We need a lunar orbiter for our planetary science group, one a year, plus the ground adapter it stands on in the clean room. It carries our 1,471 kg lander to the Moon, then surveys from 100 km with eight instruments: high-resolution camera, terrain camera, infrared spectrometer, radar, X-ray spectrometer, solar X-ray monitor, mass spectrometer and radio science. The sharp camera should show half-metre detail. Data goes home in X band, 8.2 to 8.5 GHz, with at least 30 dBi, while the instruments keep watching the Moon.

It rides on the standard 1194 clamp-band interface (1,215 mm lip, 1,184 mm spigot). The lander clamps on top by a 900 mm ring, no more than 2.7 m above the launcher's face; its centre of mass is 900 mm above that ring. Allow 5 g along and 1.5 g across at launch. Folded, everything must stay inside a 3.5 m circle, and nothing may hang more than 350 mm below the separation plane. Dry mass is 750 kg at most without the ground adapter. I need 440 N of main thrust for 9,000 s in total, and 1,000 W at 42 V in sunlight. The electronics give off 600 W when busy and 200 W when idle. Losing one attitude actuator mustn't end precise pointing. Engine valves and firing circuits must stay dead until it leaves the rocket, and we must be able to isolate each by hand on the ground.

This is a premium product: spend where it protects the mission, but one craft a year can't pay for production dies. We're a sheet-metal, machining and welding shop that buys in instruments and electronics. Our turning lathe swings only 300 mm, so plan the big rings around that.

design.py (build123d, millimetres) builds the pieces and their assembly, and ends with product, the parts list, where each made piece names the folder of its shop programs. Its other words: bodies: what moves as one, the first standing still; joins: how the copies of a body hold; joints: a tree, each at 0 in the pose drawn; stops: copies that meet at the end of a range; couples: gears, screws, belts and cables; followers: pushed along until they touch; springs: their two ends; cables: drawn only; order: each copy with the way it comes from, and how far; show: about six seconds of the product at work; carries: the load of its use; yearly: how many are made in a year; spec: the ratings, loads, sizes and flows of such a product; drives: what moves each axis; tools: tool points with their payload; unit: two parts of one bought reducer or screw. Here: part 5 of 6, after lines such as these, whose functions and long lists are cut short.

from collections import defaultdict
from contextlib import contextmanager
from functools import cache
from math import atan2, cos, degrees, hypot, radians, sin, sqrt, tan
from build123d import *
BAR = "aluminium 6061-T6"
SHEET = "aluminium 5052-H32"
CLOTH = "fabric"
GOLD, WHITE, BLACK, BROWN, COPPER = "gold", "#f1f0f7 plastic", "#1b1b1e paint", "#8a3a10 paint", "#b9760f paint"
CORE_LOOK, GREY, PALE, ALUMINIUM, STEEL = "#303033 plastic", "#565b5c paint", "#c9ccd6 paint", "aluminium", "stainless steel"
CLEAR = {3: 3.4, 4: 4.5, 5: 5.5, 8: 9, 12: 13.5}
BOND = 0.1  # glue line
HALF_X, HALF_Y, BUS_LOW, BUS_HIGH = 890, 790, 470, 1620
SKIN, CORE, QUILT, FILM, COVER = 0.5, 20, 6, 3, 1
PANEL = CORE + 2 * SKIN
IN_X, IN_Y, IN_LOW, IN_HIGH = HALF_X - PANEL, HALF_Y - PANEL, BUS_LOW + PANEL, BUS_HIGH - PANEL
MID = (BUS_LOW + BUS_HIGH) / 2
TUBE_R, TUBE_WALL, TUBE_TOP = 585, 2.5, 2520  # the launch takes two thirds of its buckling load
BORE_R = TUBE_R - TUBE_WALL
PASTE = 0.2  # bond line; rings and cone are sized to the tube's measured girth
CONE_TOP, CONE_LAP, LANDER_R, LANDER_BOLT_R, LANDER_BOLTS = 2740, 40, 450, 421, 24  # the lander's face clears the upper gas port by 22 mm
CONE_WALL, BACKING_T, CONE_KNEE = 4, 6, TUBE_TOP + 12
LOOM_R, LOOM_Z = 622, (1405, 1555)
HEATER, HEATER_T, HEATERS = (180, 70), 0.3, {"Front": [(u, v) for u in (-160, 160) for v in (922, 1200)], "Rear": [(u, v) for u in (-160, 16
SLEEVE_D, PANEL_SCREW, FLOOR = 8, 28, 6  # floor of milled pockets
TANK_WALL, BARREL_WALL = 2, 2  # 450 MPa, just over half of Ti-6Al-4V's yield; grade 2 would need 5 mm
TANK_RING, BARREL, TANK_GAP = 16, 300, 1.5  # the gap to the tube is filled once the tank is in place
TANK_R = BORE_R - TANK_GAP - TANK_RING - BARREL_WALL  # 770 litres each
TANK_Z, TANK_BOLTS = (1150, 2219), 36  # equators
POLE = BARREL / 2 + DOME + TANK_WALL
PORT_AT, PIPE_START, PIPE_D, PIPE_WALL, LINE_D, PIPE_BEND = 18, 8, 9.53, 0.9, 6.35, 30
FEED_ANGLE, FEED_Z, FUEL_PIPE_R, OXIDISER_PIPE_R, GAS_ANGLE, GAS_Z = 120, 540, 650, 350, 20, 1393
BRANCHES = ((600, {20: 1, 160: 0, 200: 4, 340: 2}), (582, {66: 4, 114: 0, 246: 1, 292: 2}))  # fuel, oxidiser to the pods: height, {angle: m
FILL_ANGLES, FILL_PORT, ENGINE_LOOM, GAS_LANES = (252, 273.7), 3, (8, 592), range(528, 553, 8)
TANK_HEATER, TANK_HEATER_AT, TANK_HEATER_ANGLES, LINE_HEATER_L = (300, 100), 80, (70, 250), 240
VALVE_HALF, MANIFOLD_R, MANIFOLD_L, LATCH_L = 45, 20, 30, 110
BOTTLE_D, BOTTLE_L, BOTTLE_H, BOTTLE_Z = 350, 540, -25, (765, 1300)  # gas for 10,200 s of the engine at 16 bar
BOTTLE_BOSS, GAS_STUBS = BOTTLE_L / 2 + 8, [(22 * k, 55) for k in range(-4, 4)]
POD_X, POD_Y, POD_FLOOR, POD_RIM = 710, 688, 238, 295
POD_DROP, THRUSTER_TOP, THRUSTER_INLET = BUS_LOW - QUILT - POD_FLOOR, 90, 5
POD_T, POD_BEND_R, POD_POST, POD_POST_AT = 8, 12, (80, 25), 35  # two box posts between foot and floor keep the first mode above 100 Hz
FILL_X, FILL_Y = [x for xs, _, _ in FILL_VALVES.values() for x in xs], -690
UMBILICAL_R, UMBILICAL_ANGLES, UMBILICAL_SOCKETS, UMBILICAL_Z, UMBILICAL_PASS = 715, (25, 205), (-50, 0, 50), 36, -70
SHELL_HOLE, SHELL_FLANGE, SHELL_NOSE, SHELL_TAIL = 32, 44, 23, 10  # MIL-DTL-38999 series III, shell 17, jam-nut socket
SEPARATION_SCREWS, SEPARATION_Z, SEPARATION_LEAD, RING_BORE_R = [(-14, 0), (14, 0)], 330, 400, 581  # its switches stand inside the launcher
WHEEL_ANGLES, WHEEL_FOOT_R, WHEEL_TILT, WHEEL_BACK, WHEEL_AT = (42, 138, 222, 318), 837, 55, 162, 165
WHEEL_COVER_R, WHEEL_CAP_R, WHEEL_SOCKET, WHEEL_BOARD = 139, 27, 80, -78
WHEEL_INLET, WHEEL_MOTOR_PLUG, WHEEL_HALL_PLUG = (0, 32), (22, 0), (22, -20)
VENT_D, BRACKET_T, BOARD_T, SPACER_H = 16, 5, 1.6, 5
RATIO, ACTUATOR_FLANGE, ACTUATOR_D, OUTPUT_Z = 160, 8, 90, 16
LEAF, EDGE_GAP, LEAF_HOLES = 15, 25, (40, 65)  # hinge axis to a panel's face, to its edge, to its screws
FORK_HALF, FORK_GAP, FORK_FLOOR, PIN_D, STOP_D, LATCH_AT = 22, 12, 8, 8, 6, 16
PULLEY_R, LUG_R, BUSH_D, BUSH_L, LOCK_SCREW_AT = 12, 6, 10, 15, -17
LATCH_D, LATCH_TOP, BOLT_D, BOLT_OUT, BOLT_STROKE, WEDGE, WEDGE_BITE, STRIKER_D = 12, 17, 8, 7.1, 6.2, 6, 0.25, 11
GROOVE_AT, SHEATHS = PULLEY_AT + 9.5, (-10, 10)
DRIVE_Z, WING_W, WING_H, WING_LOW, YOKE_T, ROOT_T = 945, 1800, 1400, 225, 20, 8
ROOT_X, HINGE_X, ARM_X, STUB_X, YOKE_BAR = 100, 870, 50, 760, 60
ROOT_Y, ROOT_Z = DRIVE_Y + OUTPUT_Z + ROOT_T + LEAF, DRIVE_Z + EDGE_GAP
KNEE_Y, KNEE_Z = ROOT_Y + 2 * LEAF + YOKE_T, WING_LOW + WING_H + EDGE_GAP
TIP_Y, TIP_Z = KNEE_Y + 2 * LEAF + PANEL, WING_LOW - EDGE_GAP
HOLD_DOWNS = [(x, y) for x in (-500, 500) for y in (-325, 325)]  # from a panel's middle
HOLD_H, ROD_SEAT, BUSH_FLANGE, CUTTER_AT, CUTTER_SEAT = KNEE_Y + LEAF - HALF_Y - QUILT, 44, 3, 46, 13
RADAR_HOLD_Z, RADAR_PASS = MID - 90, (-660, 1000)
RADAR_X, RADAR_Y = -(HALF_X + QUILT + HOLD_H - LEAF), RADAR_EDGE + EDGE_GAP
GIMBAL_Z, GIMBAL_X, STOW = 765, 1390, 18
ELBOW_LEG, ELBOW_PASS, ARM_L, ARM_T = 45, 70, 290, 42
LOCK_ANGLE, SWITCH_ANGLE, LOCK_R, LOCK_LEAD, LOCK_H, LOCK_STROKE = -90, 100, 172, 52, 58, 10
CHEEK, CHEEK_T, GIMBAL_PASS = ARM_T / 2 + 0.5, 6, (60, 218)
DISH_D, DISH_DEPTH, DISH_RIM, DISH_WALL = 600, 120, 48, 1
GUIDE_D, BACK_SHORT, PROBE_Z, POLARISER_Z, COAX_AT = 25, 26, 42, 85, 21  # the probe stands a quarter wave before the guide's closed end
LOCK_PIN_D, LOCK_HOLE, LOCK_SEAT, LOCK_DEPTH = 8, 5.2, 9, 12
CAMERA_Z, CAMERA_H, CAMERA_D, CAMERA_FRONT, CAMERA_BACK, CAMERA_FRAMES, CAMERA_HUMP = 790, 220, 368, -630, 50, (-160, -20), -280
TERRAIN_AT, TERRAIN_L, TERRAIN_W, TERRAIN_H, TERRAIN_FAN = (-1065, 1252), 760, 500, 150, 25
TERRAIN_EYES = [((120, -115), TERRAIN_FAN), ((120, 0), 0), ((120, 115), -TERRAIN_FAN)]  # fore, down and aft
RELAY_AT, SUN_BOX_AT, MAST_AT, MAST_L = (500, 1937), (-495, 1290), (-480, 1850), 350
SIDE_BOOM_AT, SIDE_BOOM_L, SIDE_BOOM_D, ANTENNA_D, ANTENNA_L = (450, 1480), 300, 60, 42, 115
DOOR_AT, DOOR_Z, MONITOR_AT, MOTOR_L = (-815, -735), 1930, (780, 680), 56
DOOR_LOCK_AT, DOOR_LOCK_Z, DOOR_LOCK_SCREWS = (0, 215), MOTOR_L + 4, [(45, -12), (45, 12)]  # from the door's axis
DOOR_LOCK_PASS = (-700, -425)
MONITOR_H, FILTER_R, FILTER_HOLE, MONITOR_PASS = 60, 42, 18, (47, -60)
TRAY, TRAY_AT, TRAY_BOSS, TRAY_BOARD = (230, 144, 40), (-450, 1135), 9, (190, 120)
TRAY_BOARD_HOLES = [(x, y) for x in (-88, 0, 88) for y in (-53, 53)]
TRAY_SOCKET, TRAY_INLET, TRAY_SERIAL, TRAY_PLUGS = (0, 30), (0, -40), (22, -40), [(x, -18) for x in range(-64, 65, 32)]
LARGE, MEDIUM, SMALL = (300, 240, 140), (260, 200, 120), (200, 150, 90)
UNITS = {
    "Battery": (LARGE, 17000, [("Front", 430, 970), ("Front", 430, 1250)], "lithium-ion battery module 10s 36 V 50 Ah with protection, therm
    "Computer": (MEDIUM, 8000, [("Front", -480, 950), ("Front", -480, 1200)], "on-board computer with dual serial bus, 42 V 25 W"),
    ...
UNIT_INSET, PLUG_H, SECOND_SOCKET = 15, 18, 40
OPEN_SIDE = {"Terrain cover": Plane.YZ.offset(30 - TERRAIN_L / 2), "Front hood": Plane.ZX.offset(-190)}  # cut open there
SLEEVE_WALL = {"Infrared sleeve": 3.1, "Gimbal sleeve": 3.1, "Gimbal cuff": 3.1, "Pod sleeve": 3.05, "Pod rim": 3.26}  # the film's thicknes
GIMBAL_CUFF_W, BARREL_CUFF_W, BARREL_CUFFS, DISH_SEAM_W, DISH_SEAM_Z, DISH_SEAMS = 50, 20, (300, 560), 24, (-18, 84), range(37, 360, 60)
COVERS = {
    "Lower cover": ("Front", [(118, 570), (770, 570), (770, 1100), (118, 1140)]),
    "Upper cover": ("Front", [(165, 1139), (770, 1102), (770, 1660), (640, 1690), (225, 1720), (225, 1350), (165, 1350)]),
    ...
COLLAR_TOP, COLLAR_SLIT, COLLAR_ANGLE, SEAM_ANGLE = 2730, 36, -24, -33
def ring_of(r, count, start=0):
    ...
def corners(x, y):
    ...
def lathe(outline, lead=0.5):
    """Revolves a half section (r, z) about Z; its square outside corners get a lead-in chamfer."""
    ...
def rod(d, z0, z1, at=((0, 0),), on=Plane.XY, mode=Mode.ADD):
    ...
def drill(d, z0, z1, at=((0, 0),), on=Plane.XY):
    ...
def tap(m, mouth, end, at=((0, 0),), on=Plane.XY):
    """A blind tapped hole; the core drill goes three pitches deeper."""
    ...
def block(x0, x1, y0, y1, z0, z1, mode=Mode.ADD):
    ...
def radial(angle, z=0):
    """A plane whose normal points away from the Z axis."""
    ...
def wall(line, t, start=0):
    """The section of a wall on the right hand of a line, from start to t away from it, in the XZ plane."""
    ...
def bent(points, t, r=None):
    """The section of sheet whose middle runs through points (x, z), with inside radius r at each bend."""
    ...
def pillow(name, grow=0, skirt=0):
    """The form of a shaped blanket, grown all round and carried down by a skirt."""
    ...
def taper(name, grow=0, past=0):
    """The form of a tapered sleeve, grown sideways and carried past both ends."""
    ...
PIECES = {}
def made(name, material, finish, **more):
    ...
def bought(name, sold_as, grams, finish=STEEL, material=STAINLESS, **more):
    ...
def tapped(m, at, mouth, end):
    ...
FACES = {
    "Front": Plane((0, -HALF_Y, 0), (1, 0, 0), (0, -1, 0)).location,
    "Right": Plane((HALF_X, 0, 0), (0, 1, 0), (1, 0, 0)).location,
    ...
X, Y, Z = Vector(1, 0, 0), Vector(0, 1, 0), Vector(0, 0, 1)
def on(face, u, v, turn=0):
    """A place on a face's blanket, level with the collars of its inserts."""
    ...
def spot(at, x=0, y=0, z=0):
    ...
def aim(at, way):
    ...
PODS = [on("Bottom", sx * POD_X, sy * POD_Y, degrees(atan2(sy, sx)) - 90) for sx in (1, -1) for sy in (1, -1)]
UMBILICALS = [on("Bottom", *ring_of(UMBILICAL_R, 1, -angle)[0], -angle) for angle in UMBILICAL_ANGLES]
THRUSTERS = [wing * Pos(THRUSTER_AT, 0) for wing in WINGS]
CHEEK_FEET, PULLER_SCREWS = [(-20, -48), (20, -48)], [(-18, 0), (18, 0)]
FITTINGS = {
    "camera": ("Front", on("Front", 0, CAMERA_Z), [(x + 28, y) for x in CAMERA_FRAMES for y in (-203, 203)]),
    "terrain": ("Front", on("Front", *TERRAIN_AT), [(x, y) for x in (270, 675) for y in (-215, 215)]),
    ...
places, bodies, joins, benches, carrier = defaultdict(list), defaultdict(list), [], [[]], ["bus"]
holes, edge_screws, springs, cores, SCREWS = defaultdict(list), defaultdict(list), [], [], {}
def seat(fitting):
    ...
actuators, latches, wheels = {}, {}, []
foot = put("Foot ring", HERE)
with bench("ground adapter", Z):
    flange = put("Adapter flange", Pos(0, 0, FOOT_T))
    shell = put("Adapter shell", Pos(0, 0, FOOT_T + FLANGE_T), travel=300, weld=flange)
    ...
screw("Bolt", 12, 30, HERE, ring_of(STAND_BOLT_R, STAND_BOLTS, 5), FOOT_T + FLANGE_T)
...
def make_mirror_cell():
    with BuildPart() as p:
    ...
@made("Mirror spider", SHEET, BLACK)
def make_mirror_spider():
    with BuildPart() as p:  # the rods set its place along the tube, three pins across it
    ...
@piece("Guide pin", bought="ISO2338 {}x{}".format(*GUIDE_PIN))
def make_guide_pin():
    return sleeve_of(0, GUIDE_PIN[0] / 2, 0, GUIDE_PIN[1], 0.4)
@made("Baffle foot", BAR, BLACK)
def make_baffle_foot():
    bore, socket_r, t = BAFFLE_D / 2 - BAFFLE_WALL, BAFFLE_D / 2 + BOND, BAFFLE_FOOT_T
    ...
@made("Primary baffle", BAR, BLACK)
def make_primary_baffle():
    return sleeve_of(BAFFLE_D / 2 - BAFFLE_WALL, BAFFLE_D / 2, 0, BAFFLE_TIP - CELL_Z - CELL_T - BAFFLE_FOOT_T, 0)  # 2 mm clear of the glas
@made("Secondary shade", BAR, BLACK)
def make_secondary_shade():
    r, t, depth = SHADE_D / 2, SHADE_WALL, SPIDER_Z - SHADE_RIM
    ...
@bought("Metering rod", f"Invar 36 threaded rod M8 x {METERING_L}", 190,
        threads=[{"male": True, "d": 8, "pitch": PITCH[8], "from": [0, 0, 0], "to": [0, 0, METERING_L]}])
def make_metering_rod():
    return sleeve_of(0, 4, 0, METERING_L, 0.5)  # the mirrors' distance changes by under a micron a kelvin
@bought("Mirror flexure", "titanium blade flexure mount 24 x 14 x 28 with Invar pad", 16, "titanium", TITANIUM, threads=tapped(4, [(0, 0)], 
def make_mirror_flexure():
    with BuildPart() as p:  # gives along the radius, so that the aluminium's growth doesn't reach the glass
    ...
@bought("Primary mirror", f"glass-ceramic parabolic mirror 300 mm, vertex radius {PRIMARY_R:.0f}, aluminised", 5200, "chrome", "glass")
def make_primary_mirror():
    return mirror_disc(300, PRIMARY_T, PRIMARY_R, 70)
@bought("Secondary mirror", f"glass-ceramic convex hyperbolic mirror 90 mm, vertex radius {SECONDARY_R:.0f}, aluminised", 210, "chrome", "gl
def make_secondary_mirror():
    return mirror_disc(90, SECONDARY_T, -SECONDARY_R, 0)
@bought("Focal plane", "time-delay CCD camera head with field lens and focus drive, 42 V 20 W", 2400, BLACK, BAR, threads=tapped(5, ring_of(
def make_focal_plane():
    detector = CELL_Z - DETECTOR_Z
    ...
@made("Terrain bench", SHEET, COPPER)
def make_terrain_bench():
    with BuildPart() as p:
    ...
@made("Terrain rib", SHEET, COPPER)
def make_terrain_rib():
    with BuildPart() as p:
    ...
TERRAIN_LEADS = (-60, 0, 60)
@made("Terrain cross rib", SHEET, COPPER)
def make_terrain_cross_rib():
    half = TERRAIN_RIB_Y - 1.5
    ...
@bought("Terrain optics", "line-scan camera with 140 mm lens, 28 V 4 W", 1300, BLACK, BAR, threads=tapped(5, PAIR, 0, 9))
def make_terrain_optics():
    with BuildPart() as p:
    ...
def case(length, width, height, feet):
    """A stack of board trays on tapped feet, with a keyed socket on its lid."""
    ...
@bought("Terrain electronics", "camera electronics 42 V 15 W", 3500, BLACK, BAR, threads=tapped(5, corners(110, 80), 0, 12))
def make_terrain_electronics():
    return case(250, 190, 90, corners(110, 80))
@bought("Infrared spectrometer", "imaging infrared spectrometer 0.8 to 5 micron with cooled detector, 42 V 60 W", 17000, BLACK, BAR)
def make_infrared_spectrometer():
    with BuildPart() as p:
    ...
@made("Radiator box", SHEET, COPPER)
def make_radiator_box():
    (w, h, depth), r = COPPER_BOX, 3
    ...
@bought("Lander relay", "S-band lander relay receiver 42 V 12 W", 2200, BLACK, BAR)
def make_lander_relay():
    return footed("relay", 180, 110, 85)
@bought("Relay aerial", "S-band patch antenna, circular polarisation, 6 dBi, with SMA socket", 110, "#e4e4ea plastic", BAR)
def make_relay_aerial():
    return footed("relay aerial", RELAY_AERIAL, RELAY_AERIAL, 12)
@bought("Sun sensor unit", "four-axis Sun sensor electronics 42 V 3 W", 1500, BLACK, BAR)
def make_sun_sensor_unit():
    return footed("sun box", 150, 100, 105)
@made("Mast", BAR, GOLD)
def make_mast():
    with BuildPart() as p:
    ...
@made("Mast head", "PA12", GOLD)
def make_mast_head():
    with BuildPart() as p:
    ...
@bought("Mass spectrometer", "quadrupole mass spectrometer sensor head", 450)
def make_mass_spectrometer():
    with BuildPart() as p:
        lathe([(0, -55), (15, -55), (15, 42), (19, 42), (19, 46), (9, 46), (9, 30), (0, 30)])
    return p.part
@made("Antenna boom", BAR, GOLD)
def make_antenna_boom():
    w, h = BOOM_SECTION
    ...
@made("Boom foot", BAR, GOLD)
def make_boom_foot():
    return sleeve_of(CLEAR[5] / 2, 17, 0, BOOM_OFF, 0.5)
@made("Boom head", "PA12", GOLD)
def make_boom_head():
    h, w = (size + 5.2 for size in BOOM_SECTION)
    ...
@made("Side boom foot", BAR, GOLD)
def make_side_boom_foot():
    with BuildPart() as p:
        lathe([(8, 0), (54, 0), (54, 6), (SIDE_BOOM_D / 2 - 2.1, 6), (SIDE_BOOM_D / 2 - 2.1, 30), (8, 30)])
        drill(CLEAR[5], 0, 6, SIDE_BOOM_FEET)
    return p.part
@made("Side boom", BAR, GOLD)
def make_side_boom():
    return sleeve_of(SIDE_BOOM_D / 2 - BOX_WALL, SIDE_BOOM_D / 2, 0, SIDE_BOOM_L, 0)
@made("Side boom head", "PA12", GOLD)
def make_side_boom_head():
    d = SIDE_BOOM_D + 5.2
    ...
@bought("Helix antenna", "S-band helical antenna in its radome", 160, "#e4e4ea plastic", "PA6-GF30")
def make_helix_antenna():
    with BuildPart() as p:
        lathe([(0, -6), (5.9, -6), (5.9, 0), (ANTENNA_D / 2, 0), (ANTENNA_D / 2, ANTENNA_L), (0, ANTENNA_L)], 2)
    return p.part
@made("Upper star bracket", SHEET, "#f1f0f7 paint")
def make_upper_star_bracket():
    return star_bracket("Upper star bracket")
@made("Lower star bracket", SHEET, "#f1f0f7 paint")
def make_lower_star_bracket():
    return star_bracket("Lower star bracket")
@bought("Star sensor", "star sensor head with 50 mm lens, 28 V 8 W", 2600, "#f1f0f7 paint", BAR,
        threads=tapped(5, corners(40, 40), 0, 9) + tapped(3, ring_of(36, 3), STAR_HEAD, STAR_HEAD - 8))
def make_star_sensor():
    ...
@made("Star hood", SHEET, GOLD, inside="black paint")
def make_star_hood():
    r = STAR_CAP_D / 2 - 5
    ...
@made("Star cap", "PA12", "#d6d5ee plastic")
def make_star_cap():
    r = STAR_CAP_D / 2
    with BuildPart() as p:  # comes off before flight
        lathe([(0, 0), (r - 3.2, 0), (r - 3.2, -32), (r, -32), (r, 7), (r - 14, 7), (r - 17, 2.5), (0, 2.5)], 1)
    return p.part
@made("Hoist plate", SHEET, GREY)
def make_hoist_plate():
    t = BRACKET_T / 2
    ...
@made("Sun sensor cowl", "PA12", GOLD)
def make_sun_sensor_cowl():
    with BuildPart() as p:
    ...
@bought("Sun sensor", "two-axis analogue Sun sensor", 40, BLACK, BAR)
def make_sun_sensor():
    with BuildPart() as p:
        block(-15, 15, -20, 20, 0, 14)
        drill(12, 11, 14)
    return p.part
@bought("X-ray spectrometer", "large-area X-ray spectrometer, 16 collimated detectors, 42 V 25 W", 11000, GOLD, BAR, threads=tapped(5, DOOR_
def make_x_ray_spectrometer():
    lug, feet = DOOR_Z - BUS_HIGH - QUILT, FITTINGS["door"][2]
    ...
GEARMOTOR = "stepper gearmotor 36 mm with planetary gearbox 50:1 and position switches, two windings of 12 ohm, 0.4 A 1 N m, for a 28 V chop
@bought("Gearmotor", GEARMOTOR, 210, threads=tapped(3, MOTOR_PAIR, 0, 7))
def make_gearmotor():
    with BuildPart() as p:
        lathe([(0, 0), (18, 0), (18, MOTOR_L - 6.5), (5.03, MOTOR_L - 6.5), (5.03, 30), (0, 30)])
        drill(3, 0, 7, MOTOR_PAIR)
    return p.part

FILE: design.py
@bought("Gearmotor output", GEARMOTOR, 30, threads=tapped(3, OUTPUT_PAIR, MOTOR_L, MOTOR_L - 6))
def make_gearmotor_output():
    with BuildPart() as p:
        lathe([(0, 30.05), (5, 30.05), (5, MOTOR_L - 6), (12, MOTOR_L - 6), (12, MOTOR_L), (0, MOTOR_L)])
        drill(3, MOTOR_L - 6, MOTOR_L, OUTPUT_PAIR)
    return p.part


@made("Detector door", SHEET, BLACK)
def make_detector_door():
    with BuildPart() as p:
        extrude(Pos(0, 255, 0) * bent([(16, 0.75), (-25, 0.75), (-25, -285)], 1.5), 275, dir=-Y)
        drill(CLEAR[3], 0, 1.5, OUTPUT_PAIR)
        drill(LOCK_HOLE, 0, 1.5, [DOOR_LOCK_AT])
    return p.part


@made("Door lock plate", SHEET, ALUMINIUM)
def make_door_lock_plate():
    with BuildPart() as p:
        with BuildSketch(), Locations((22, 0)):
            RectangleRounded(76, 54, 6)
        extrude(amount=CHEEK_T)
        drill(12, 0, CHEEK_T)
        drill(4, 0, CHEEK_T, [(y, x) for x, y in PULLER_SCREWS])
        drill(CLEAR[5], 0, CHEEK_T, DOOR_LOCK_SCREWS)
    return p.part


@made("Monitor bracket", SHEET, GOLD)
def make_monitor_bracket():
    with BuildPart() as p:
        extrude(Pos(-25, 0, 0) * Rot(0, 0, 90) * bent([(1.5, MONITOR_H + 24), (1.5, 1.5), (52, 1.5)], 3, 4), 92, dir=X)
        drill(CLEAR[5], 0, 3, FITTINGS["monitor"][2])
        drill(CLEAR[3], 0, 3, [(MONITOR_H + z, x) for x in (0, FILTER_R) for _, z in MOTOR_PAIR], Plane.ZX)
    return p.part


@bought("X-ray monitor", "silicon drift detector head 1 to 15 keV, 28 V 6 W", 350, GOLD, BAR, threads=tapped(3, MOTOR_PAIR, 0, 7))
def make_x_ray_monitor():
    with BuildPart() as p:
        block(-18, 18, -18, 18, 0, MOTOR_L - 3)
        drill(6, MOTOR_L - 4.5, MOTOR_L)
        drill(3, 0, 7, MOTOR_PAIR)
    return p.part


@made("Filter wheel", SHEET, ALUMINIUM)
def make_filter_wheel():
    with BuildPart() as p:  # open, filter and calibration places
        rod(112, 0, 2)
        drill(FILTER_HOLE, 0, 2, ring_of(FILTER_R, 3))
        drill(CLEAR[3], 0, 2, OUTPUT_PAIR)
    return p.part


@bought("Beryllium filter", "beryllium X-ray window 22 mm, 0.25 thick, in its frame", 1, GREY)
def make_beryllium_filter():
    with BuildPart() as p:
        rod(FILTER_HOLE + 4, 0, 1)
    return p.part


@bought("Calibration source", "sealed iron-55 calibration source 22 x 3", 5)
def make_calibration_source():
    with BuildPart() as p:
        rod(FILTER_HOLE + 4, 0, 3)
    return p.part


# ================================================================ electronics
def unit_entry(name):
    (length, width, _), grams, _, sold_as = UNITS[name]
    return bought(name, sold_as, grams, BLACK, BAR, threads=tapped(5, corners(length / 2 - UNIT_INSET, width / 2 - UNIT_INSET), 0, 12))


def unit(name):
    length, width, height = UNITS[name][0]
    with BuildPart() as p:
        add(case(length, width, height, corners(length / 2 - UNIT_INSET, width / 2 - UNIT_INSET)))
        if name == "Power unit":
            with BuildSketch(Plane.XY.offset(height)), Locations((0, -SECOND_SOCKET)):
                Trapezoid(150, 18, 80)
            extrude(amount=PLUG_H)
        if name == "Helium module":
            rod(9, height, height + PLUG_H, GAS_STUBS)
    return p.part


@unit_entry("Battery")
def make_battery():
    return unit("Battery")


@unit_entry("Computer")
def make_computer():
    return unit("Computer")


@unit_entry("Recorder")
def make_recorder():
    return unit("Recorder")


@unit_entry("Spectrometer electronics")
def make_spectrometer_electronics():
    return unit("Spectrometer electronics")


@unit_entry("Power unit")
def make_power_unit():
    return unit("Power unit")


@unit_entry("Transponder")
def make_transponder():
    return unit("Transponder")


@unit_entry("Data transmitter")
def make_data_transmitter():
    return unit("Data transmitter")


@unit_entry("Radar electronics")
def make_radar_electronics():
    return unit("Radar electronics")


@unit_entry("Gyro package")
def make_gyro_package():
    return unit("Gyro package")


@unit_entry("Camera electronics")
def make_camera_electronics():
    return unit("Camera electronics")


@unit_entry("Radio science unit")
def make_radio_science_unit():
    return unit("Radio science unit")


@unit_entry("Helium module")
def make_helium_module():
    return unit("Helium module")


@unit_entry("Valve driver")
def make_valve_driver():
    return unit("Valve driver")


@made("Driver tray", BAR, BLACK)
def make_driver_tray():
    length, width, height = TRAY
    with BuildPart() as p:
        with BuildSketch():
            RectangleRounded(length, width, 8)
        extrude(amount=height)
        with BuildSketch(Plane.XY.offset(FLOOR)) as pocket:
            Rectangle(length - 8, width - 8)
            with Locations(*TRAY_HOLES):
                Rectangle(2 * TRAY_BOSS - 2, 2 * TRAY_BOSS - 2, mode=Mode.SUBTRACT)
            fillet(pocket.vertices(), 6.4)
        extrude(amount=height, mode=Mode.SUBTRACT)
        tap(5, 0, 11, TRAY_HOLES)
        tap(4, height, height - 10, TRAY_HOLES)
        drill(3, 0, FLOOR, TRAY_BOARD_HOLES)
    return p.part


@made("Driver lid", SHEET, BLACK)
def make_driver_lid():
    with BuildPart() as p:
        with BuildSketch():
            RectangleRounded(*TRAY[:2], 8)
        extrude(amount=2)
        drill(CLEAR[4], 0, 2, TRAY_HOLES)
        drill(SHELL_HOLE, 0, 2, [TRAY_SOCKET])
    return p.part


@bought("Driver socket", "MIL-DTL-38999 jam-nut socket, shell 17, insert 17-35: 55 way 5 A, keyed", 45, GREY, BAR)
def make_driver_socket():
    return panel_socket()


def panel_socket():
    with BuildPart() as p:
        body, flange = SHELL_HOLE / 2 - 0.1, SHELL_FLANGE / 2
        lathe([(0, -SHELL_TAIL), (body, -SHELL_TAIL), (body, 0), (flange, 0), (flange, 3), (15, 3), (15, SHELL_NOSE), (12.7, SHELL_NOSE), (12.7, 8), (0, 8)])
    return p.part


@made("Stepper board", "FR4", "green plastic")
def make_stepper_board():
    return bare_board(TRAY_BOARD, TRAY_BOARD_HOLES)


@made("Umbilical bracket", SHEET, GREY)
def make_umbilical_bracket():
    with BuildPart() as p:
        extrude(Rot(0, 0, 90) * bent([(1.5, UMBILICAL_Z + 24), (1.5, 1.5), (46, 1.5)], 3, 4), 75, both=True)
        drill(CLEAR[5], 0, 3, FITTINGS["umbilical 0"][2])
        drill(SHELL_HOLE, 0, 3, [(UMBILICAL_Z, x) for x in UMBILICAL_SOCKETS], Plane.ZX)
    return p.part


@bought("Ground socket", "MIL-DTL-38999 jam-nut socket, shell 17, insert 17-26: 26 way 7.5 A, keyed", 45, GREY, BAR)
def make_ground_socket():
    return panel_socket()


ARMING = "MIL-DTL-38999 jam-nut socket with its arming plug, shell 17, insert 17-26: 26 way 7.5 A, each pair keyed differently"


@bought("Arming socket", ARMING, 45, GREY, BAR)
def make_arming_socket():
    return panel_socket()


@bought("Arming plug", ARMING, 45, BLACK, BAR)
def make_arming_plug():
    with BuildPart() as p:
        lathe([(15.05, 6), (17.8, 6), (17.8, SHELL_NOSE + 14), (0, SHELL_NOSE + 14), (0, SHELL_NOSE), (15.05, SHELL_NOSE)])
    return p.part

# ================================================================ shaped blankets and covers
def padded(name):
    with BuildPart() as p:
        add(pillow(name, FILM))
        add(pillow(name, 0, 5), mode=Mode.SUBTRACT)
        if name in OPEN_SIDE:
            split(bisect_by=OPEN_SIDE[name])
    return p.part


def sleeved(name):
    with BuildPart() as p:
        add(taper(name, SLEEVE_WALL[name]))
        add(taper(name, 0, 5), mode=Mode.SUBTRACT)
    return p.part


@made("Terrain cover", CLOTH, WHITE)
def make_terrain_cover():
    return padded("Terrain cover")


@made("Relay blanket", CLOTH, GOLD)
def make_relay_blanket():
    return padded("Relay blanket")


@made("Sun box blanket", CLOTH, GOLD)
def make_sun_box_blanket():
    return padded("Sun box blanket")


@made("Bottle blanket", CLOTH, GOLD)
def make_bottle_blanket():
    return padded("Bottle blanket")


@made("Front hood", CLOTH, GOLD)
def make_front_hood():
    return padded("Front hood")


@made("Corner bolster", CLOTH, GOLD)
def make_corner_bolster():
    return padded("Corner bolster")


@made("Edge bolster", CLOTH, GOLD)
def make_edge_bolster():
    return padded("Edge bolster")


@made("Bottom bolster", CLOTH, GOLD)
def make_bottom_bolster():
    return padded("Bottom bolster")


@made("Corner cap", CLOTH, GOLD)
def make_corner_cap():
    return padded("Corner cap")


@made("Sensor cover", CLOTH, WHITE)
def make_sensor_cover():
    return padded("Sensor cover")


@made("Focal cover", CLOTH, WHITE)
def make_focal_cover():
    return padded("Focal cover")


@made("Camera hood", CLOTH, "#86a8ee plastic")
def make_camera_hood():
    return padded("Camera hood")


@made("Gimbal cap", CLOTH, GOLD)
def make_gimbal_cap():
    return padded("Gimbal cap")


@made("Infrared sleeve", CLOTH, GOLD)
def make_infrared_sleeve():
    return sleeved("Infrared sleeve")


@made("Gimbal sleeve", CLOTH, GOLD)
def make_gimbal_sleeve():
    return sleeved("Gimbal sleeve")


@made("Gimbal cuff", CLOTH, GOLD)
def make_gimbal_cuff():
    return sleeved("Gimbal cuff")


@made("Pod sleeve", CLOTH, GOLD)
def make_pod_sleeve():
    return sleeved("Pod sleeve")


@made("Pod rim", CLOTH, WHITE)
def make_pod_rim():
    return sleeved("Pod rim")  # trimmed level, not to the V of the floor's wings


def camera_line():
    """The camera blanket's inside (r, along the camera's axis), from its flat back to past the barrel's blanket."""
    with BuildLine() as line:
        FilletPolyline((0, 0), (255, 0), (285, 150), (258, 310), (CAMERA_D / 2 + QUILT - 3, 115 - CAMERA_HUMP), radius=35)
    return line.line


def round_the_barrel(section, skirt=0):
    """Half a turn about the camera's axis, and straight on to the wall."""
    axis = Pos(110, 0, CAMERA_H) * Rot(0, -90, 0) * Rot(0, 0, -90)
    revolve(axis * section, Axis((0, 0, CAMERA_H), -X), 180)
    for turn in (0, 180):
        extrude(axis * Rot(0, 0, turn) * section, CAMERA_H + skirt, dir=-Z)


@made("Camera blanket", CLOTH, GOLD)
def make_camera_blanket():
    with BuildPart() as p:
        round_the_barrel(wall(camera_line(), FILM))
        split(bisect_by=Plane.YZ.offset(CAMERA_HUMP))
    return p.part


@made("Barrel blanket", CLOTH, GOLD)
def make_barrel_blanket():
    with BuildPart() as p:
        shell(CAMERA_D / 2 + QUILT, QUILT, CAMERA_HUMP + 10 - CAMERA_FRONT)
    return p.part


@made("Barrel cuff", CLOTH, GOLD)
def make_barrel_cuff():
    with BuildPart() as p:
        shell(CAMERA_D / 2 + QUILT + FILM, FILM, BARREL_CUFF_W)
    return p.part


WRAP_H, PIPE_SLOT = TUBE_TOP - CONE_LAP - BUS_HIGH - QUILT, (24, 90)


@made("Tube blanket", CLOTH, GOLD)
def make_tube_blanket():
    with BuildPart() as p:
        shell(TUBE_R + QUILT, QUILT, WRAP_H)
        with Locations(Rot(0, 0, FEED_ANGLE) * Pos(TUBE_R, 0)):
            Box(30, PIPE_SLOT[0], 2 * PIPE_SLOT[1], mode=Mode.SUBTRACT)
    return p.part


SEAM_ARC = 6


@made("Seam tape", CLOTH, GOLD)
def make_seam_tape():
    with BuildPart() as p:
        with BuildSketch(Plane.XZ):
            with Locations((TUBE_R + QUILT, 0)):
                Rectangle(FILM, WRAP_H, align=Align.MIN)
        revolve(axis=Axis.Z, revolution_arc=SEAM_ARC)
    return p.part


COLLAR_H, COLLAR_R, HEM = COLLAR_TOP - TUBE_TOP + CONE_LAP, TUBE_R + PASTE + CONE_WALL, 1.3


def collar_line():
    with BuildLine() as line:
        FilletPolyline((COLLAR_R, 0), (COLLAR_R, 95), (543.5, COLLAR_H + 5), radius=150)
    return line.line


@made("Collar blanket", CLOTH, GOLD)
def make_collar_blanket():
    with BuildPart() as p:
        with BuildSketch(Plane.XZ) as section:
            add(Plane.XZ.to_local_coords(wall(collar_line(), FILM)))
            fillet(section.vertices().group_by(Axis.Y)[0].sort_by(Axis.X)[-1], HEM)
        revolve(axis=Axis.Z, revolution_arc=180)
        split(bisect_by=Plane.ZX.offset(COLLAR_SLIT / 2))
        split(bisect_by=Plane.XY.offset(COLLAR_H), keep=Keep.BOTTOM)
    return p.part


def dish_blanket_line():
    rim = make_reflector().bounding_box().max.X + BOND
    with BuildLine() as line:
        FilletPolyline((48, -28), (185, 24), (rim, DISH_DEPTH - 22), (rim, DISH_DEPTH + 12), radius=30)
    return line.line


@made("Dish blanket", CLOTH, GOLD)
def make_dish_blanket():
    with BuildPart() as p:
        revolve(wall(dish_blanket_line(), FILM), Axis.Z)
        split(bisect_by=Plane.XY.offset(-24))
    return p.part


@made("Dish seam", CLOTH, GOLD)
def make_dish_seam():
    with BuildPart() as p:
        revolve(Rot(0, 0, -45) * wall(dish_blanket_line(), FILM + COVER, FILM), Axis.Z, 90)
        block(0, DISH_D, -DISH_SEAM_W / 2, DISH_SEAM_W / 2, *DISH_SEAM_Z, mode=Mode.INTERSECT)
    return p.part


def patch(w, h, t=COVER):
    with BuildPart() as p:
        with BuildSketch():
            RectangleRounded(w, h, 2)
        extrude(amount=t)
    return p.part


def radiator_cover(name):
    with BuildPart() as p:
        with BuildSketch():
            Polygon(*COVERS[name][1], align=None)
        extrude(amount=COVER, dir=Z)
    return p.part


@made("Lower cover", CLOTH, WHITE)
def make_lower_cover():
    return radiator_cover("Lower cover")


@made("Upper cover", CLOTH, WHITE)
def make_upper_cover():
    return radiator_cover("Upper cover")


@made("Ear cover", CLOTH, WHITE)
def make_ear_cover():
    return radiator_cover("Ear cover")


@made("Middle cover", CLOTH, WHITE)
def make_middle_cover():
    return radiator_cover("Middle cover")


@made("Top cover", CLOTH, WHITE)
def make_top_cover():
    return radiator_cover("Top cover")


@made("Left cover", CLOTH, WHITE)
def make_left_cover():
    return radiator_cover("Left cover")


@made("Side cover", CLOTH, WHITE)
def make_side_cover():
    return radiator_cover("Side cover")


@made("Aft cover", CLOTH, WHITE)
def make_aft_cover():
    return radiator_cover("Aft cover")


@made("Terrain blanket", CLOTH, GOLD)
def make_terrain_blanket():
    return patch(132, 450, FILM)


@made("Relay cover", CLOTH, WHITE)
def make_relay_cover():
    return patch(232, 138)


@made("Sun box cover", CLOTH, WHITE)
def make_sun_box_cover():
    return patch(104, 102)


@made("Tape tab", "PET", "#d9c21e plastic")
def make_tape_tab():
    return patch(36, 22, 0.5)


# ================================================================ screws
STANDARDS = {"Button": "ISO7380", "Cap": "ISO4762", "Bolt": "ISO4017", "Set screw": "ISO4026"}

for name, (kind, m, length) in SCREWS.items():
    PIECES[name] = {"bought": f"{STANDARDS[kind]} M{m}x{length}", "finish": "blackened steel" if kind == "Bolt" else STEEL}


@cache
def make_screw(name):
    kind, m, length = SCREWS[name]
    with BuildPart() as p:
        rod(m, -length, 0)
        if kind == "Bolt":
            with BuildSketch():
                RegularPolygon(0.75 * m, 6, major_radius=False)
            extrude(amount=7.5)
        if kind == "Button":
            r = {5: 4.75, 8: 7}[m]
            lathe([(0, 0), (r, 0), (r, 0.08 * m), (0.9 * r, 0.22 * m), (0.4 * r, 0.55 * m), (0, 0.55 * m)], 0)
        if kind == "Cap":
            rod({3: 5.5, 4: 7, 12: 18}[m], 0, m)
    return p.part


# ================================================================ harness and small-bore lines
# Wing, 50 V 22.4 A: cells, hinge loops, twenty ways of the slip ring, power unit. Battery, 36 V 100 Ah, both ways to the power unit.
# Main bus, 42 V 30 A, fused in the power unit: computers, recorder, radios, gyros, instruments' electronics, valve driver.
# Motor rail, 28 V 22 A, fused in the power unit: each wheel's own board (3 A peak; Hall sensors), and the stepper board in the
#   driver tray, whose ten H-bridges chop the wing drive and both dish axes to 0.78 A a winding (7 W), the door and the filter wheel to 0.4 A.
#   Potentiometers, zero and position switches return in the motors' looms to the stepper board, which a serial lead joins to the computer.
#   No axis has a brake: detent torque holds them in flight, and holding current on the ground.
# Valve driver, 42 V 16 A: engine valve, latch valves of engine and pods, thrusters, helium module, and 460 W of heaters, switched by their thermistors:
#   eight on the radiator panels, four on the tanks, tape on the pipes, and one in each valve. The tape on the 6.35 mm lines goes with the pods' looms
# Lander relay: supply from the power unit, data to the computer, and a patch aerial of its own on the Moon's side.
# Radio science unit: supply from the power unit; its beacons leave by a transponder's helices (S band) and a transmitter's way to the dish (X band).
# Firing relays in the power unit: rod cutters, and the pin pullers of dish and door.
# There is no stop button. Three arming plugs under the deck break, each by itself, the motor rail, the valve supply and the firing lines,
#   so that the axes can be run with engines and cutters safe. Until both separation switches rise, relays hold valves and firing lines open as well.
# Ground power and the launcher's umbilical come in by the sockets under the deck.
# Every loom holds supply, return and serial bus. The welded 6.35 mm lines and their tees are drawn as runs, without their clips
cables, lanes = [], {(LOOM_R + dr, z): set() for dr in (-10, 0, 10) for z in range(LOOM_Z[0], LOOM_Z[1] + 1, 10)}
LOOM, COAX, TUBING = "#d9d6c8 plastic", "black rubber", STEEL
TWIST = 170  # a cable crosses a folding hinge along its axis, so that it keeps its length


def run(d, finish, stations):
    cables.append({"d": d, "finish": finish, "through": [[body, [round(v, 2) for v in at], [round(v, 4) for v in way]] for body, at, way in stations]})


def cable(d, finish, *route):
    """A run through points, each corner rounded; a body's name among them hands the run on to that body."""
    points, body = [], "bus"
    for item in route:
        if isinstance(item, str):
            body = item
        else:
            points.append((body, Vector(item)))
    ways = [(b[1] - a[1]).normalized() for a, b in zip(points, points[1:])]
    stations = [(*points[0], ways[0])]
    for k, (body, corner) in enumerate(points[1:-1], 1):
        room = [(points[k + step][1] - corner).length * (0.9 if k + step in (0, len(points) - 1) else 0.48) for step in (-1, 1)]
        cut = min(max(3.2 * d * tan(radians(ways[k - 1].get_angle(ways[k]) / 2)), 2 * d), *room)
        stations += [(body, corner - ways[k - 1] * cut, ways[k - 1]), (body, corner + ways[k] * cut, ways[k])]
    stations.append((*points[-1], ways[-1]))
    run(d, finish, stations)


def polar(r, angle, z):
    return Vector(*ring_of(r, 1, angle)[0], z)


def loom(d, start, end, finish=LOOM):
    """From one lead-out up to a lane of its own round the tube, through the webs' windows, and down to the other."""
    start, end = ([Vector(p) for p in lead] for lead in (start, end))
    a, b = (degrees(atan2(lead[-1].Y, lead[-1].X)) for lead in (start, end))
    turn = (b - a + 180) % 360 - 180
    swept = {round(a + turn * k / 180) % 360 for k in range(181)}
    r, z = min(lanes, key=lambda lane: len(lanes[lane] & swept))
    lanes[r, z] |= swept
    for lead in (start, end):
        if abs(lead[-1].Z - z) > 7 * d:
            lead.append(Vector(lead[-1].X, lead[-1].Y, z))
    steps = int(abs(turn) / 14) + 2
    cable(d, finish, *start, *[polar(r + 3, a + turn * k / steps, z) for k in range(steps + 1) if abs(turn) > 6], *end[::-1])


plugged = defaultdict(int)


def socket(name, k=0, stub=45):
    """The next free contact row of a unit's socket, and its lead-out."""
    n = plugged[name, k]
    plugged[name, k] += 1
    at = places[name][k] * Pos((n % 15 + 1) // 2 * 9 * (-1) ** (n % 15), 4 - 8 * (n // 15 % 2) - SECOND_SOCKET * (n // 30), UNITS[name][0][2] + PLUG_H)
    return [at.position, spot(at, z=stub)]


def inward(face, u, v, *outside, depth=95):
    """A lead-out that comes from points outside through an opening in a panel."""
    return [*outside, spot(FACES[face], u, v, -depth)]


def from_monitor(x, side):
    """From the solar monitor or its motor over the bracket, and down through the deck."""
    u, v = MONITOR_PASS
    return [spot(MONITOR, x, -18, 25), spot(MONITOR, x, -55, 25), *[spot(seat("monitor"), u + side, v, z) for z in (115, -76)]]


def tray_lead():
    at = TRAY_SEAT * Pos(*TRAY_SOCKET, TRAY[2] + 2) * Pos(*ring_of(8, 7)[plugged["tray"]])
    plugged["tray"] += 1
    return [spot(at, z=8), spot(at, z=75)]


for name in ("Battery", "Computer", "Transponder", "Data transmitter", "Radar electronics", "Gyro package", "Camera electronics", "Valve driver", "Radio science unit"):
    for k in range(len(places[name])):
        loom(9 if name == "Battery" else 7, socket("Power unit"), socket(name, k))
for a, b in (("Computer", "Recorder"), ("Computer", "Camera electronics"), ("Computer", "Valve driver"), ("Camera electronics", "Radio science unit")):
    loom(6, socket(a), socket(b))
for k in range(2):
    loom(4, socket("Recorder"), socket("Data transmitter", k))
loom(5, socket("Valve driver"), socket("Helium module"))
for radio in ("Transponder", "Data transmitter"):
    loom(4, socket("Radio science unit"), socket(radio, 1), COAX)
loom(7, socket("Power unit"), tray_lead())
loom(4, socket("Computer"), tray_lead())
cable(6, LOOM, *socket("Computer"), *socket("Computer", 1)[::-1])
for k, (x, y) in enumerate((TRAY_INLET, TRAY_SERIAL, *TRAY_PLUGS)):  # from the tray's socket to the stepper board
    pin, under = [a + b for a, b in zip(TRAY_SOCKET, ring_of(8, 7, 180)[k])], TRAY[2] + 2 - SHELL_TAIL
    cable(3, LOOM, *[spot(TRAY_SEAT, *p) for p in ((*pin, under), (*pin, under - 5), (x, y + 10, 34), (x, y, 34), (x, y, FLOOR + SPACER_H + BOARD_T))])

for wheel, angle in zip(wheels, WHEEL_ANGLES):
    at, side = wheel["at"], 1 if angle % 180 < 90 else -1
    loom(6, socket("Power unit"), [spot(at, WHEEL_SOCKET, 0, -8), spot(at, WHEEL_SOCKET, 0, -48), spot(at, WHEEL_SOCKET, 110 * side, -48), polar(690, angle + 17 * side, 560)])
    board, (inlet, motor, halls) = 18 + SPACER_H + BOARD_T, [(WHEEL_BOARD + x, y) for x, y in (WHEEL_INLET, WHEEL_MOTOR_PLUG, WHEEL_HALL_PLUG)]
    cable(3, LOOM, *[spot(at, *p) for p in ((WHEEL_SOCKET, 0, 18), (WHEEL_SOCKET, 0, 36), (0, 55, 36), (*inlet, 38), (*inlet, board))])
    for d, plug, y in ((3, motor, 1.2), (2, halls, -1.6)):
        cable(d, LOOM, *[spot(at, *p) for p in ((*plug, board), (*plug, 36), (-44, y, 36), (-42, y, 22), (-15, y, 22), (-15, y, 26))])


# propellant: from each manifold to the eight thrusters, and from its fill valve
def from_manifold(feed, port, angle, z):
    """From a port out through the tube; a line that starts downward passes under the valves."""
    mouth = feed * radial(180 + 72 * port, MANIFOLD_L / 2).location
    way = aim(mouth, Z)
    low = spot(mouth, z=60)
    lead = [spot(mouth, z=(z - FEED_Z) / way.Z)] if way.Z > 0 else [low, low + Vector(way.X, way.Y) * 150, polar(300, angle, low.Z)]
    return [spot(mouth, z=MANIFOLD_R - 6), *lead, polar(440, angle, z), polar(665, angle, z)]


def fill_lead(x, z):
    return [(x, FILL_Y, IN_LOW + 12), (x, FILL_Y, z)]


for feed, (z, ports), side, fill_angle, fill_x in zip(MANIFOLDS, BRANCHES, (-THRUSTER_INLET, THRUSTER_INLET), FILL_ANGLES, (FILL_X[0], FILL_X[2])):
    for angle, port in ports.items():
        pod = min(PODS, key=lambda at: (at.position - polar(POD_X, angle, z)).length)
        sx, sy = (1 if v > 0 else -1 for v in ring_of(1, 1, angle)[0])
        along = [(sx * 800, sy * 330, z), (sx * 795, sy * 600, z)] if side < 0 else [(sx * 340, sy * 712, z - 25), (sx * 620, sy * 712, z - 25)]
        tee = spot(pod, 0, side, 58)
        left, right = ([spot(pod * at, 0, way * side, -POD_T - THRUSTER_TOP - out) for out in (45, 0)] for at, way in zip(THRUSTERS, (1, -1)))
        cable(LINE_D, TUBING, *from_manifold(feed, port, angle, z), *along, (tee.X, tee.Y, along[-1][2]), tee, *left)
        cable(LINE_D, TUBING, spot(pod, 0, side, POD_T + 29), tee, *right)
    cable(LINE_D, TUBING, *from_manifold(feed, FILL_PORT, fill_angle, FEED_Z), *[(-380, FILL_Y, FEED_Z)] * (side < 0), *fill_lead(fill_x, FEED_Z)[::-1])
cable(LINE_D, TUBING, *fill_lead(FILL_X[1], FEED_Z))  # the fuel line's drain
for at in PODS:
    valves = [spot(at * wing, -20, 0, -80) for wing in THRUSTERS]
    loom(5, socket("Valve driver"), [valves[0], spot(at, 9, 0, spot(THRUSTERS[0], -20, 0, -80).Z), spot(at, 9, 0, -100)])
    cable(4, LOOM, *[spot(at * wing, -20, 0, -60) for wing in THRUSTERS])
    cable(2, LOOM, spot(at, -14, 0, POD_T + 28), spot(at, -14, 0, 90), spot(at, 9, 0, 105))
VALVE = FEED * Pos(0, 0, FEED_Z)
loom(6, socket("Valve driver"), [spot(VALVE, 0, -24, -32), spot(VALVE, 0, -90, -32), polar(500, *ENGINE_LOOM), polar(690, *ENGINE_LOOM)])
for side in (1, -1):
    cable(3, LOOM, *[spot(VALVE, side * x, y, z) for x, y, z in ((30, 24, -24), (30, 60, -24), (100, 60, 0), (100, 24, 0))])

# helium: from both bottles to the module, from there to the top of each tank, and to four valves for filling, venting and testing
stubs = [[spot(places["Helium module"][0], x, y, MEDIUM[2] + PLUG_H + out) for out in (0, 45)] for x, y in GAS_STUBS]
for k in range(len(BOTTLE_Z)):
    cable(LINE_D, TUBING, *[spot(seat(f"bottle {k}"), BOTTLE_BOSS - 4, 0, z) for z in (BOTTLE_H - 15, -215)], *stubs[k][::-1])
gas_ports, past_ring = [z + POLE + PORT_AT for z in TANK_Z], BORE_R - TANK_GAP - TANK_RING / 2
cable(LINE_D, TUBING, *stubs[2], polar(680, GAS_ANGLE, 1100), polar(680, GAS_ANGLE, GAS_Z), polar(556, GAS_ANGLE, GAS_Z),
      polar(556, GAS_ANGLE, gas_ports[0]), polar(14, GAS_ANGLE, gas_ports[0]))
cable(LINE_D, TUBING, *stubs[3], *[polar(r, GAS_ANGLE + 10, z) for r, z in
                                  ((680, 1100), (680, GAS_Z), (554, GAS_Z), (past_ring, 1520), (past_ring, 2420), (520, 2570), (385, 2690))],
      polar(130, GAS_ANGLE, gas_ports[1]), polar(14, GAS_ANGLE, gas_ports[1]))
for k, (x, z, stub) in enumerate(zip(FILL_X[3:], GAS_LANES, stubs[4:])):
    rise = 34 + 2 * k
    cable(LINE_D, TUBING, *fill_lead(x, z + 8), *[polar(LOOM_R + 3, a, z) for a in (-54, -42, -30, -18, -6, 6, 18, rise)], polar(LOOM_R + 3, rise, stub[1].Z), *stub[::-1])

# instruments, sensors and antennas
HOOD_PASS = [(450, -690, 1700), (450, -690, 1545)]
for lead in (inward("Front", 80, CAMERA_Z, spot(seat("camera"), 80, 0, CAMERA_H - 90)), inward("Front", -100, 1520, spot(on("Front", -100, 1520))),
             inward("Front", TERRAIN_AT[0] + 500, TERRAIN_AT[1] + 78, spot(seat("terrain"), 500, 78, 3), depth=230),
             [*socket("Spectrometer electronics", stub=25), (430, -640, 1760), *HOOD_PASS], inward("Top", -670, -610, spot(on("Top", -670, -610)), depth=70),
             from_monitor(FILTER_R, 3)):
    loom(6, socket("Camera electronics"), lead)
cable(4, LOOM, *socket("Spectrometer electronics", stub=25), (-480, -660, 1950), spot(seat("mast"), 0, 100, 40), spot(seat("mast"), 0, MAST_L + 40, 40))
for ((x, y), turn), lane in zip(TERRAIN_EYES, TERRAIN_LEADS):
    eye = seat("terrain") * Pos(x, y, 41) * Rot(0, 0, turn)
    cable(4, LOOM, spot(eye, 60), spot(eye, 120), spot(seat("terrain"), 320, lane, 41), spot(seat("terrain"), 375, lane, 41))
for (x, y), (dx, dy), other_end, finish in zip(ring_of(3, 3), ring_of(7, 3), (socket("Power unit"), socket("Computer", 1), [spot(seat("relay aerial")), spot(seat("relay aerial"), z=-120)]),
                                               (LOOM, LOOM, COAX)):
    loom(4, other_end, [spot(seat("relay"), x, y), spot(seat("relay"), x, y, -106 - dy), (450 + dx, dy - 690, 1800), (450 + dx, dy - 690, 1545)], finish)
loom(4, socket("Computer", 1), inward("Right", *SUN_BOX_AT, spot(seat("sun box")), depth=130))
loom(4, socket("Computer", 1), [spot(seat("sun pod"), z=175), (-525, -500, 515), (-600, -420, 515), (-640, -290, 560)])
for at, (u, v) in zip(star_seats, ((-420, 830), (-520, 790))):
    loom(5, socket("Computer", 1), inward("Right", u, v, spot(at), spot(at, z=-30), spot(on("Right", u, v), z=35), depth=150))
for k, (y, side) in enumerate(((-35, -3), (100, 3))):
    at = seat("boom")
    loom(4, socket("Transponder", k), inward("Right", -300 + side, 1535, spot(at, -109, y, 70), spot(at, -50, y / 4, 70), spot(at, 330 + side, 0, 70), spot(at, 330 + side, 0, 17),
                                            spot(on("Right", -300 + side, 1535), z=17), depth=130), COAX)
    at = seat("side boom")
    loom(4, socket("Transponder", k), [spot(at, 0, 20 * side, SIDE_BOOM_L + 40), spot(at, 0, 20 * side, SIDE_BOOM_L + 33), spot(at, 0, side, SIDE_BOOM_L + 10), spot(at, 0, side, -150)], COAX)
loom(7, socket("Power unit"), [spot(places["Lander socket"][0], 11, 0, 70), spot(places["Lander socket"][0], 55, 0, 70), polar(604, FEED_ANGLE - 8, 2580), polar(602, FEED_ANGLE - 2, 1800),
                              polar(634, FEED_ANGLE - 1.1, 1680), polar(634, FEED_ANGLE - 1.1, 1575), polar(700, FEED_ANGLE - 8, 1530)])
cable(5, COAX, *socket("Radar electronics"), (-666, -300, 1340), *[polar(650, a, 1480) for a in (195,)], *[polar(630, a, 1480) for a in (186, 174)], (-666, 250, 1400), spot(FACES["Left"], *RADAR_PASS, -224),
      spot(on("Left", *RADAR_PASS), z=45), (RADAR_X, RADAR_Y, RADAR_PASS[1]), (RADAR_X, RADAR_Y, MID), "radar", (RADAR_X, RADAR_Y, MID + TWIST), (RADAR_X + 8, 600, MID + TWIST), (RADAR_X - LEAF + 1.2, 600, MID + TWIST))

# arming plugs, umbilicals and separation switches
for k, (at, angle) in enumerate(zip(UMBILICALS, UMBILICAL_ANGLES)):
    for x in UMBILICAL_SOCKETS:
        lane = 0.13 * x
        loom(6, socket("Computer") if k and x > 0 else socket("Power unit"),
             [spot(at, *p) for p in ((x, 3 - SHELL_TAIL, UMBILICAL_Z), (x, -28, UMBILICAL_Z), (lane, UMBILICAL_PASS, UMBILICAL_Z), (lane, UMBILICAL_PASS, -120))])
    loom(3, socket("Power unit"), [polar(570, angle, SEPARATION_Z + 14), polar(570, angle, SEPARATION_LEAD), polar(615, angle, SEPARATION_LEAD),
                                   *[spot(at, *p) for p in ((-100, UMBILICAL_PASS - 7, 55), (0, UMBILICAL_PASS - 7, 55), (0, UMBILICAL_PASS - 7, -120))]])

# heaters, each with its thermistor's pair
for lower, upper in zip(places["Panel heater"][::2], places["Panel heater"][1::2]):
    loom(4, socket("Valve driver"), [spot(upper, 30, 0, HEATER_T), spot(upper, 30, 0, 40)])
    cable(3, LOOM, *[spot(at, 24, 0, z) for at, z in ((lower, HEATER_T), (lower, 20), (upper, 20), (upper, HEATER_T))])
for angle in TANK_HEATER_ANGLES:
    for z, side in ((TANK_Z[0] + TANK_HEATER_AT, -1), (TANK_Z[1] - TANK_HEATER_AT, 1)):
        at, level = TANK_R + BARREL_WALL + HEATER_T, GAS_Z + 1.6 * side
        loom(3, socket("Valve driver"), [polar(r, angle, height) for r, height in ((at, z), (at + 5, z - 10 * side), (at + 5, level), (665, level))])
for at, side in zip(places["Line heater"], (1, -1)):  # the tape inside the tube is fed with its latch valve's heater
    cable(2, LOOM, spot(at, 0, -side * PIPE_D / 2, 10), spot(at, 0, -side * 60, 10), spot(VALVE, side * 100, -60), spot(VALVE, side * 100, -24))
loom(3, socket("Valve driver"), [spot(places["Line heater"][2], x, y, LINE_HEATER_L - 10) for x, y in ((PIPE_D / 2, 0), (30, 0), (40, 50))])

# firing lines
for k, (x, y) in enumerate(HOLD_DOWNS):
    at = seat(f"hold {k}")
    loom(3, socket("Power unit"), [spot(at, z=HOLD_H - CUTTER_AT), spot(at, z=-48), spot(at, -0.55 * x, 0, -48), spot(at, -0.55 * x, 0, -140)])
loom(3, socket("Power unit"), inward("Top", *DOOR_LOCK_PASS, spot(DOOR_PIN, 0, -13, 35), spot(DOOR_PIN, 0, -115, 35), spot(on("Top", *DOOR_LOCK_PASS), z=405), depth=70))
loom(3, socket("Power unit"), [spot(seat("radar hold"), z=HOLD_H - CUTTER_AT), spot(seat("radar hold"), z=-230)])


def from_truss(k, *outside):
    """A lead-out from inside the gimbal's truss, through its own place in the bush."""
    u, v = (a + b for a, b in zip(GIMBAL_PASS, ring_of(7, 5)[k]))
    return inward("Right", u, GIMBAL_Z + v, *outside, spot(TRUSS, u, v, 60), depth=205 + 6 * k)


def from_switch(k):
    """From the antenna switch's side down through the hole beside it."""
    x, y = ring_of(4.2, 4, 45)[k]
    return [spot(SWITCH, *p) for p in ((-24, 2 * y, 21 - x), (x - LOCK_LEAD, y, 21 - x), (x - LOCK_LEAD, y, -60))]


loom(3, socket("Power unit"), from_truss(0, *[spot(LOCK_PIN, x, 0, 35) for x in (-13, -LOCK_LEAD)], *[spot(LOCK, -LOCK_LEAD, 0, z) for z in (30, -60)], spot(TRUSS, 150, 0, 230)))

# the hinges' end switches and the wing's Sun sensor join the harness where it crosses their hinge line
for joints, middle in ((root_hinges, (0, ROOT_Y, ROOT_Z)), (knee_hinges, (TWIST / 2, KNEE_Y, KNEE_Z)), (tip_hinges, (TWIST / 2, TIP_Y, TIP_Z)), (radar_hinges, (RADAR_X, RADAR_Y, MID + TWIST / 2))):
    for joint in [joint for joint in joints if joint["latch"]]:
        at, beside_lug = joint["at"], FORK_HALF + 3
        way, latch = 1 if spot(at.inverse() * Pos(middle)).Z > 0 else -1, spot(at.inverse() * joint["latch"]["at"])
        start = (latch.X - LATCH_D / 2, latch.Y, beside_lug) if latch.Y > 1 else (latch.X, -LATCH_D / 2, beside_lug)
        behind_fork = (start, (-16, latch.Y - 9, beside_lug), (-16, -18, beside_lug), (-16, -18, 59 * way), (-19, -9, 65 * way), (0, 0, 90 * way))
        cable(1.5, LOOM, joint["latch"]["on"], *[spot(at, *p) for p in behind_fork], middle)
cable(3, LOOM, "yoke", *[spot(YOKE, x, z, YOKE_T + 2) for x, z in ((STUB_X, KNEE_Z - 440), (STUB_X, KNEE_Z - 55), (0, KNEE_Z - 55), (0, KNEE_Z))])

# blanket-wrapped runs outside: between the star sensors, and the infrared cooler's loop
cable(22, GOLD, spot(star_seats[0], 0, 62, 55), (1035, -590, 822), (975, -730, 822), (975, -745, 762), (1030, -712, 752), spot(star_seats[1], 0, -62, 55))
cable(22, GOLD, (220, -850, 1740), (278, -850, 1700), (268, -850, 1615), (220, -850, 1575))

# drives
loom(7, socket("Power unit"), [spot(DRIVE, 19, 0, SLIP_RING_END + 6), spot(DRIVE, 250, 0, SLIP_RING_END + 6)])
loom(4, tray_lead(), [spot(DRIVE, 22, 0, -106), spot(DRIVE, 22, 0, -150), spot(DRIVE, 200, 30, -150)])
cable(6, LOOM, "wing root", spot(DRIVE, z=-126), (0, ROOT_Y + 3, DRIVE_Z), "yoke", (0, ROOT_Y + 3, ROOT_Z + 50), (0, ROOT_Y + 3, KNEE_Z), (0, KNEE_Y, KNEE_Z),
      "inner panel", (TWIST, KNEE_Y, KNEE_Z), (TWIST, KNEE_Y - 5, KNEE_Z - 110), (TWIST, KNEE_Y + LEAF - 1.2, KNEE_Z - 120))
cable(5, LOOM, "inner panel", (0, KNEE_Y + LEAF - 1.2, TIP_Z + 90), (0, KNEE_Y, TIP_Z + 50), (0, KNEE_Y, TIP_Z), (0, TIP_Y, TIP_Z),
      "outer panel", (TWIST, TIP_Y, TIP_Z), (TWIST, TIP_Y + 50, TIP_Z), (TWIST, TIP_Y + 50, TIP_Z + 75), (TWIST, TIP_Y + LEAF + PANEL + 1.2, TIP_Z + 90))
for k in range(2):
    loom(5, socket("Data transmitter", k), from_truss(1 + k, *from_switch(k)), COAX)
loom(3, socket("Computer", 1), from_truss(3, *from_switch(2)))
cable(5, COAX, *from_switch(3), spot(AZIMUTH, -15, 90, -162), spot(AZIMUTH, z=-162), spot(AZIMUTH, z=-138))
loom(5, tray_lead(), from_truss(4, spot(AZIMUTH, 22, 0, -106), spot(AZIMUTH, 22, 0, -162), spot(AZIMUTH, 47, 135, -162)))
cable(6, COAX, "gimbal", spot(AZIMUTH, z=-126), spot(ELEVATION, 0, -ELBOW_PASS, ELBOW_LEG - ACTUATOR_FLANGE), spot(ELEVATION, 0, -ELBOW_PASS, -35),
      spot(ELEVATION, 0, -52, -126), spot(ELEVATION, 0, -16, -126))
for body, at in (("bus", AZIMUTH), ("gimbal", ELEVATION)):  # between each slip ring and its motor's loom
    cable(3, LOOM, body, *[spot(at, *p) for p in ((16, 0, -132), (40, 0, -132), (22, 0, -118), (22, 0, -106))])
for drive in actuators.values():  # from each potentiometer into its motor's loom
    cable(1.5, LOOM, drive["fixed"], *[spot(drive["at"], *p) for p in ((0, 19, -110), (0, 28, -110), (22, 14, -112), (22, 0, -112))])
cable(5, COAX, "dish", spot(ELEVATION, z=-126), spot(ARM, z=ARM_T / 2), spot(DISH, COAX_AT, 0, -120), spot(DISH, COAX_AT, 0, PROBE_Z - 9))
loom(4, tray_lead(), from_monitor(0, -3))
loom(4, tray_lead(), inward("Top", -664, -610, spot(on("Top", -664, -610)), depth=70))  # on through the spectrometer to its door
cable(3, LOOM, spot(DOOR, 18, 0, 38), spot(DOOR, 70, 30, 38), spot(DOOR, 80, 35, 26))


# Wire loops keep the hinges in step: root to knee along the yoke in two sheaths, knee to tip along the inner panel's edge.
# Each wire lies 1.5 turns round its pulleys, held by a nipple, and is tightened by an adjuster; half turns are drawn
def wire(body, centre, r, ends):
    """From one end round the far side of a pulley to the other."""
    away = 1 if centre.Z > ends[0].Z else -1
    wound = [(centre + Vector(0, -c, away * s) * r, Vector(0, s, away * c)) for c, s in ring_of(1, 8)[:5]]
    stations = [(ends[0], (wound[0][0] - ends[0]).normalized()), *wound, (ends[1], (ends[1] - wound[-1][0]).normalized())]
    run(1.5, STEEL, [(body, *station) for station in stations])


for joint, r, stop in ((root_hinges[0], 2 * PULLEY_R, SHEATH_STOPS[0]), (knee_hinges[1], PULLEY_R, SHEATH_STOPS[1])):
    wire("yoke", spot(joint["at"], z=GROOVE_AT), r, [spot(stop, 0, y, 1.5) for y in SHEATHS])
for y in SHEATHS:
    low, high = spot(SHEATH_STOPS[0], 0, y, 3), spot(SHEATH_STOPS[1], 0, y)
    cable(4, COAX, "yoke", low, low + Z * 30, (low.X - 60, ROOT_Y + y / 2, low.Z + 70), (high.X + 60, ROOT_Y + y / 2, high.Z - 90), high - Z * 40, high)
pulleys = [spot(joint["at"], z=GROOVE_AT) for joint in (knee_hinges[0], tip_hinges[1])]
for centre in pulleys:
    wire("inner panel", centre, PULLEY_R, [(pulleys[0] + pulleys[1]) / 2 + Y * y for y in (-PULLEY_R, PULLEY_R)])


def axis_of(name, on_body, moves, at, travel=None, way=Z, **more):
    return {"name": name, "type": "hinge", "on": on_body, "moves": moves, "at": list(at.position), "axis": [round(v, 6) for v in aim(at, way)],
            **({"range": travel} if travel else {}), **more}


if __name__ == "__main__":
    assembly = Compound(children=[
        places["Foot ring"][0] * make_foot_ring(),  # Foot ring-1
        places["Adapter flange"][0] * make_adapter_flange(),  # Adapter flange-1
        places["Adapter shell"][0] * make_adapter_shell(),  # Adapter shell-1
        *[at * make_adapter_rib() for at in places["Adapter rib"]],  # Adapter rib
        places["Adapter hoop"][0] * make_adapter_hoop(),  # Adapter hoop-1
        places["Adapter ring"][0] * make_adapter_ring(),  # Adapter ring-1
        *[at * make_screw("Bolt M12x30") for at in places["Bolt M12x30"]],  # Bolt M12x30
        places["Clocking pin"][0] * make_clocking_pin(),  # Clocking pin-1
        places["Launcher ring"][0] * make_launcher_ring(),  # Launcher ring-1
        *[at * make_separation_switch() for at in places["Separation switch"]],  # Separation switch
        *[at * make_screw("Cap M4x10") for at in places["Cap M4x10"]],  # Cap M4x10
        places["Thrust tube"][0] * make_thrust_tube(),  # Thrust tube-1
        *[at * make_bottom_skin() for at in places["Bottom skin"]],  # Bottom skin
        places["Bottom core"][0] * make_bottom_core(),  # Bottom core-1
        *[at * make_insert() for at in places["Insert"]],  # Insert
        *[at * make_cable_bush() for at in places["Cable bush"]],  # Cable bush
        *[at * make_wide_bush() for at in places["Wide bush"]],  # Wide bush
        *[at * make_long_rail() for at in places["Long rail"]],  # Long rail
        *[at * make_short_rail() for at in places["Short rail"]],  # Short rail
        *[at * make_screw("Button M5x28") for at in places["Button M5x28"]],  # Button M5x28
        *[at * make_wheel_bracket() for at in places["Wheel bracket"]],  # Wheel bracket
        *[at * make_wheel_base() for at in places["Wheel base"]],  # Wheel base
        *[at * make_wheel_socket() for at in places["Wheel socket"]],  # Wheel socket
        *[at * make_board_spacer() for at in places["Board spacer"]],  # Board spacer
        *[at * make_wheel_board() for at in places["Wheel board"]],  # Wheel board
        *[at * make_screw("Cap M3x12") for at in places["Cap M3x12"]],  # Cap M3x12
        *[at * make_wheel_bearing_outer() for at in places["Wheel bearing outer"]],  # Wheel bearing outer
        *[at * make_wheel_bearing_inner() for at in places["Wheel bearing inner"]],  # Wheel bearing inner
        *[at * make_wheel_stator() for at in places["Wheel stator"]],  # Wheel stator
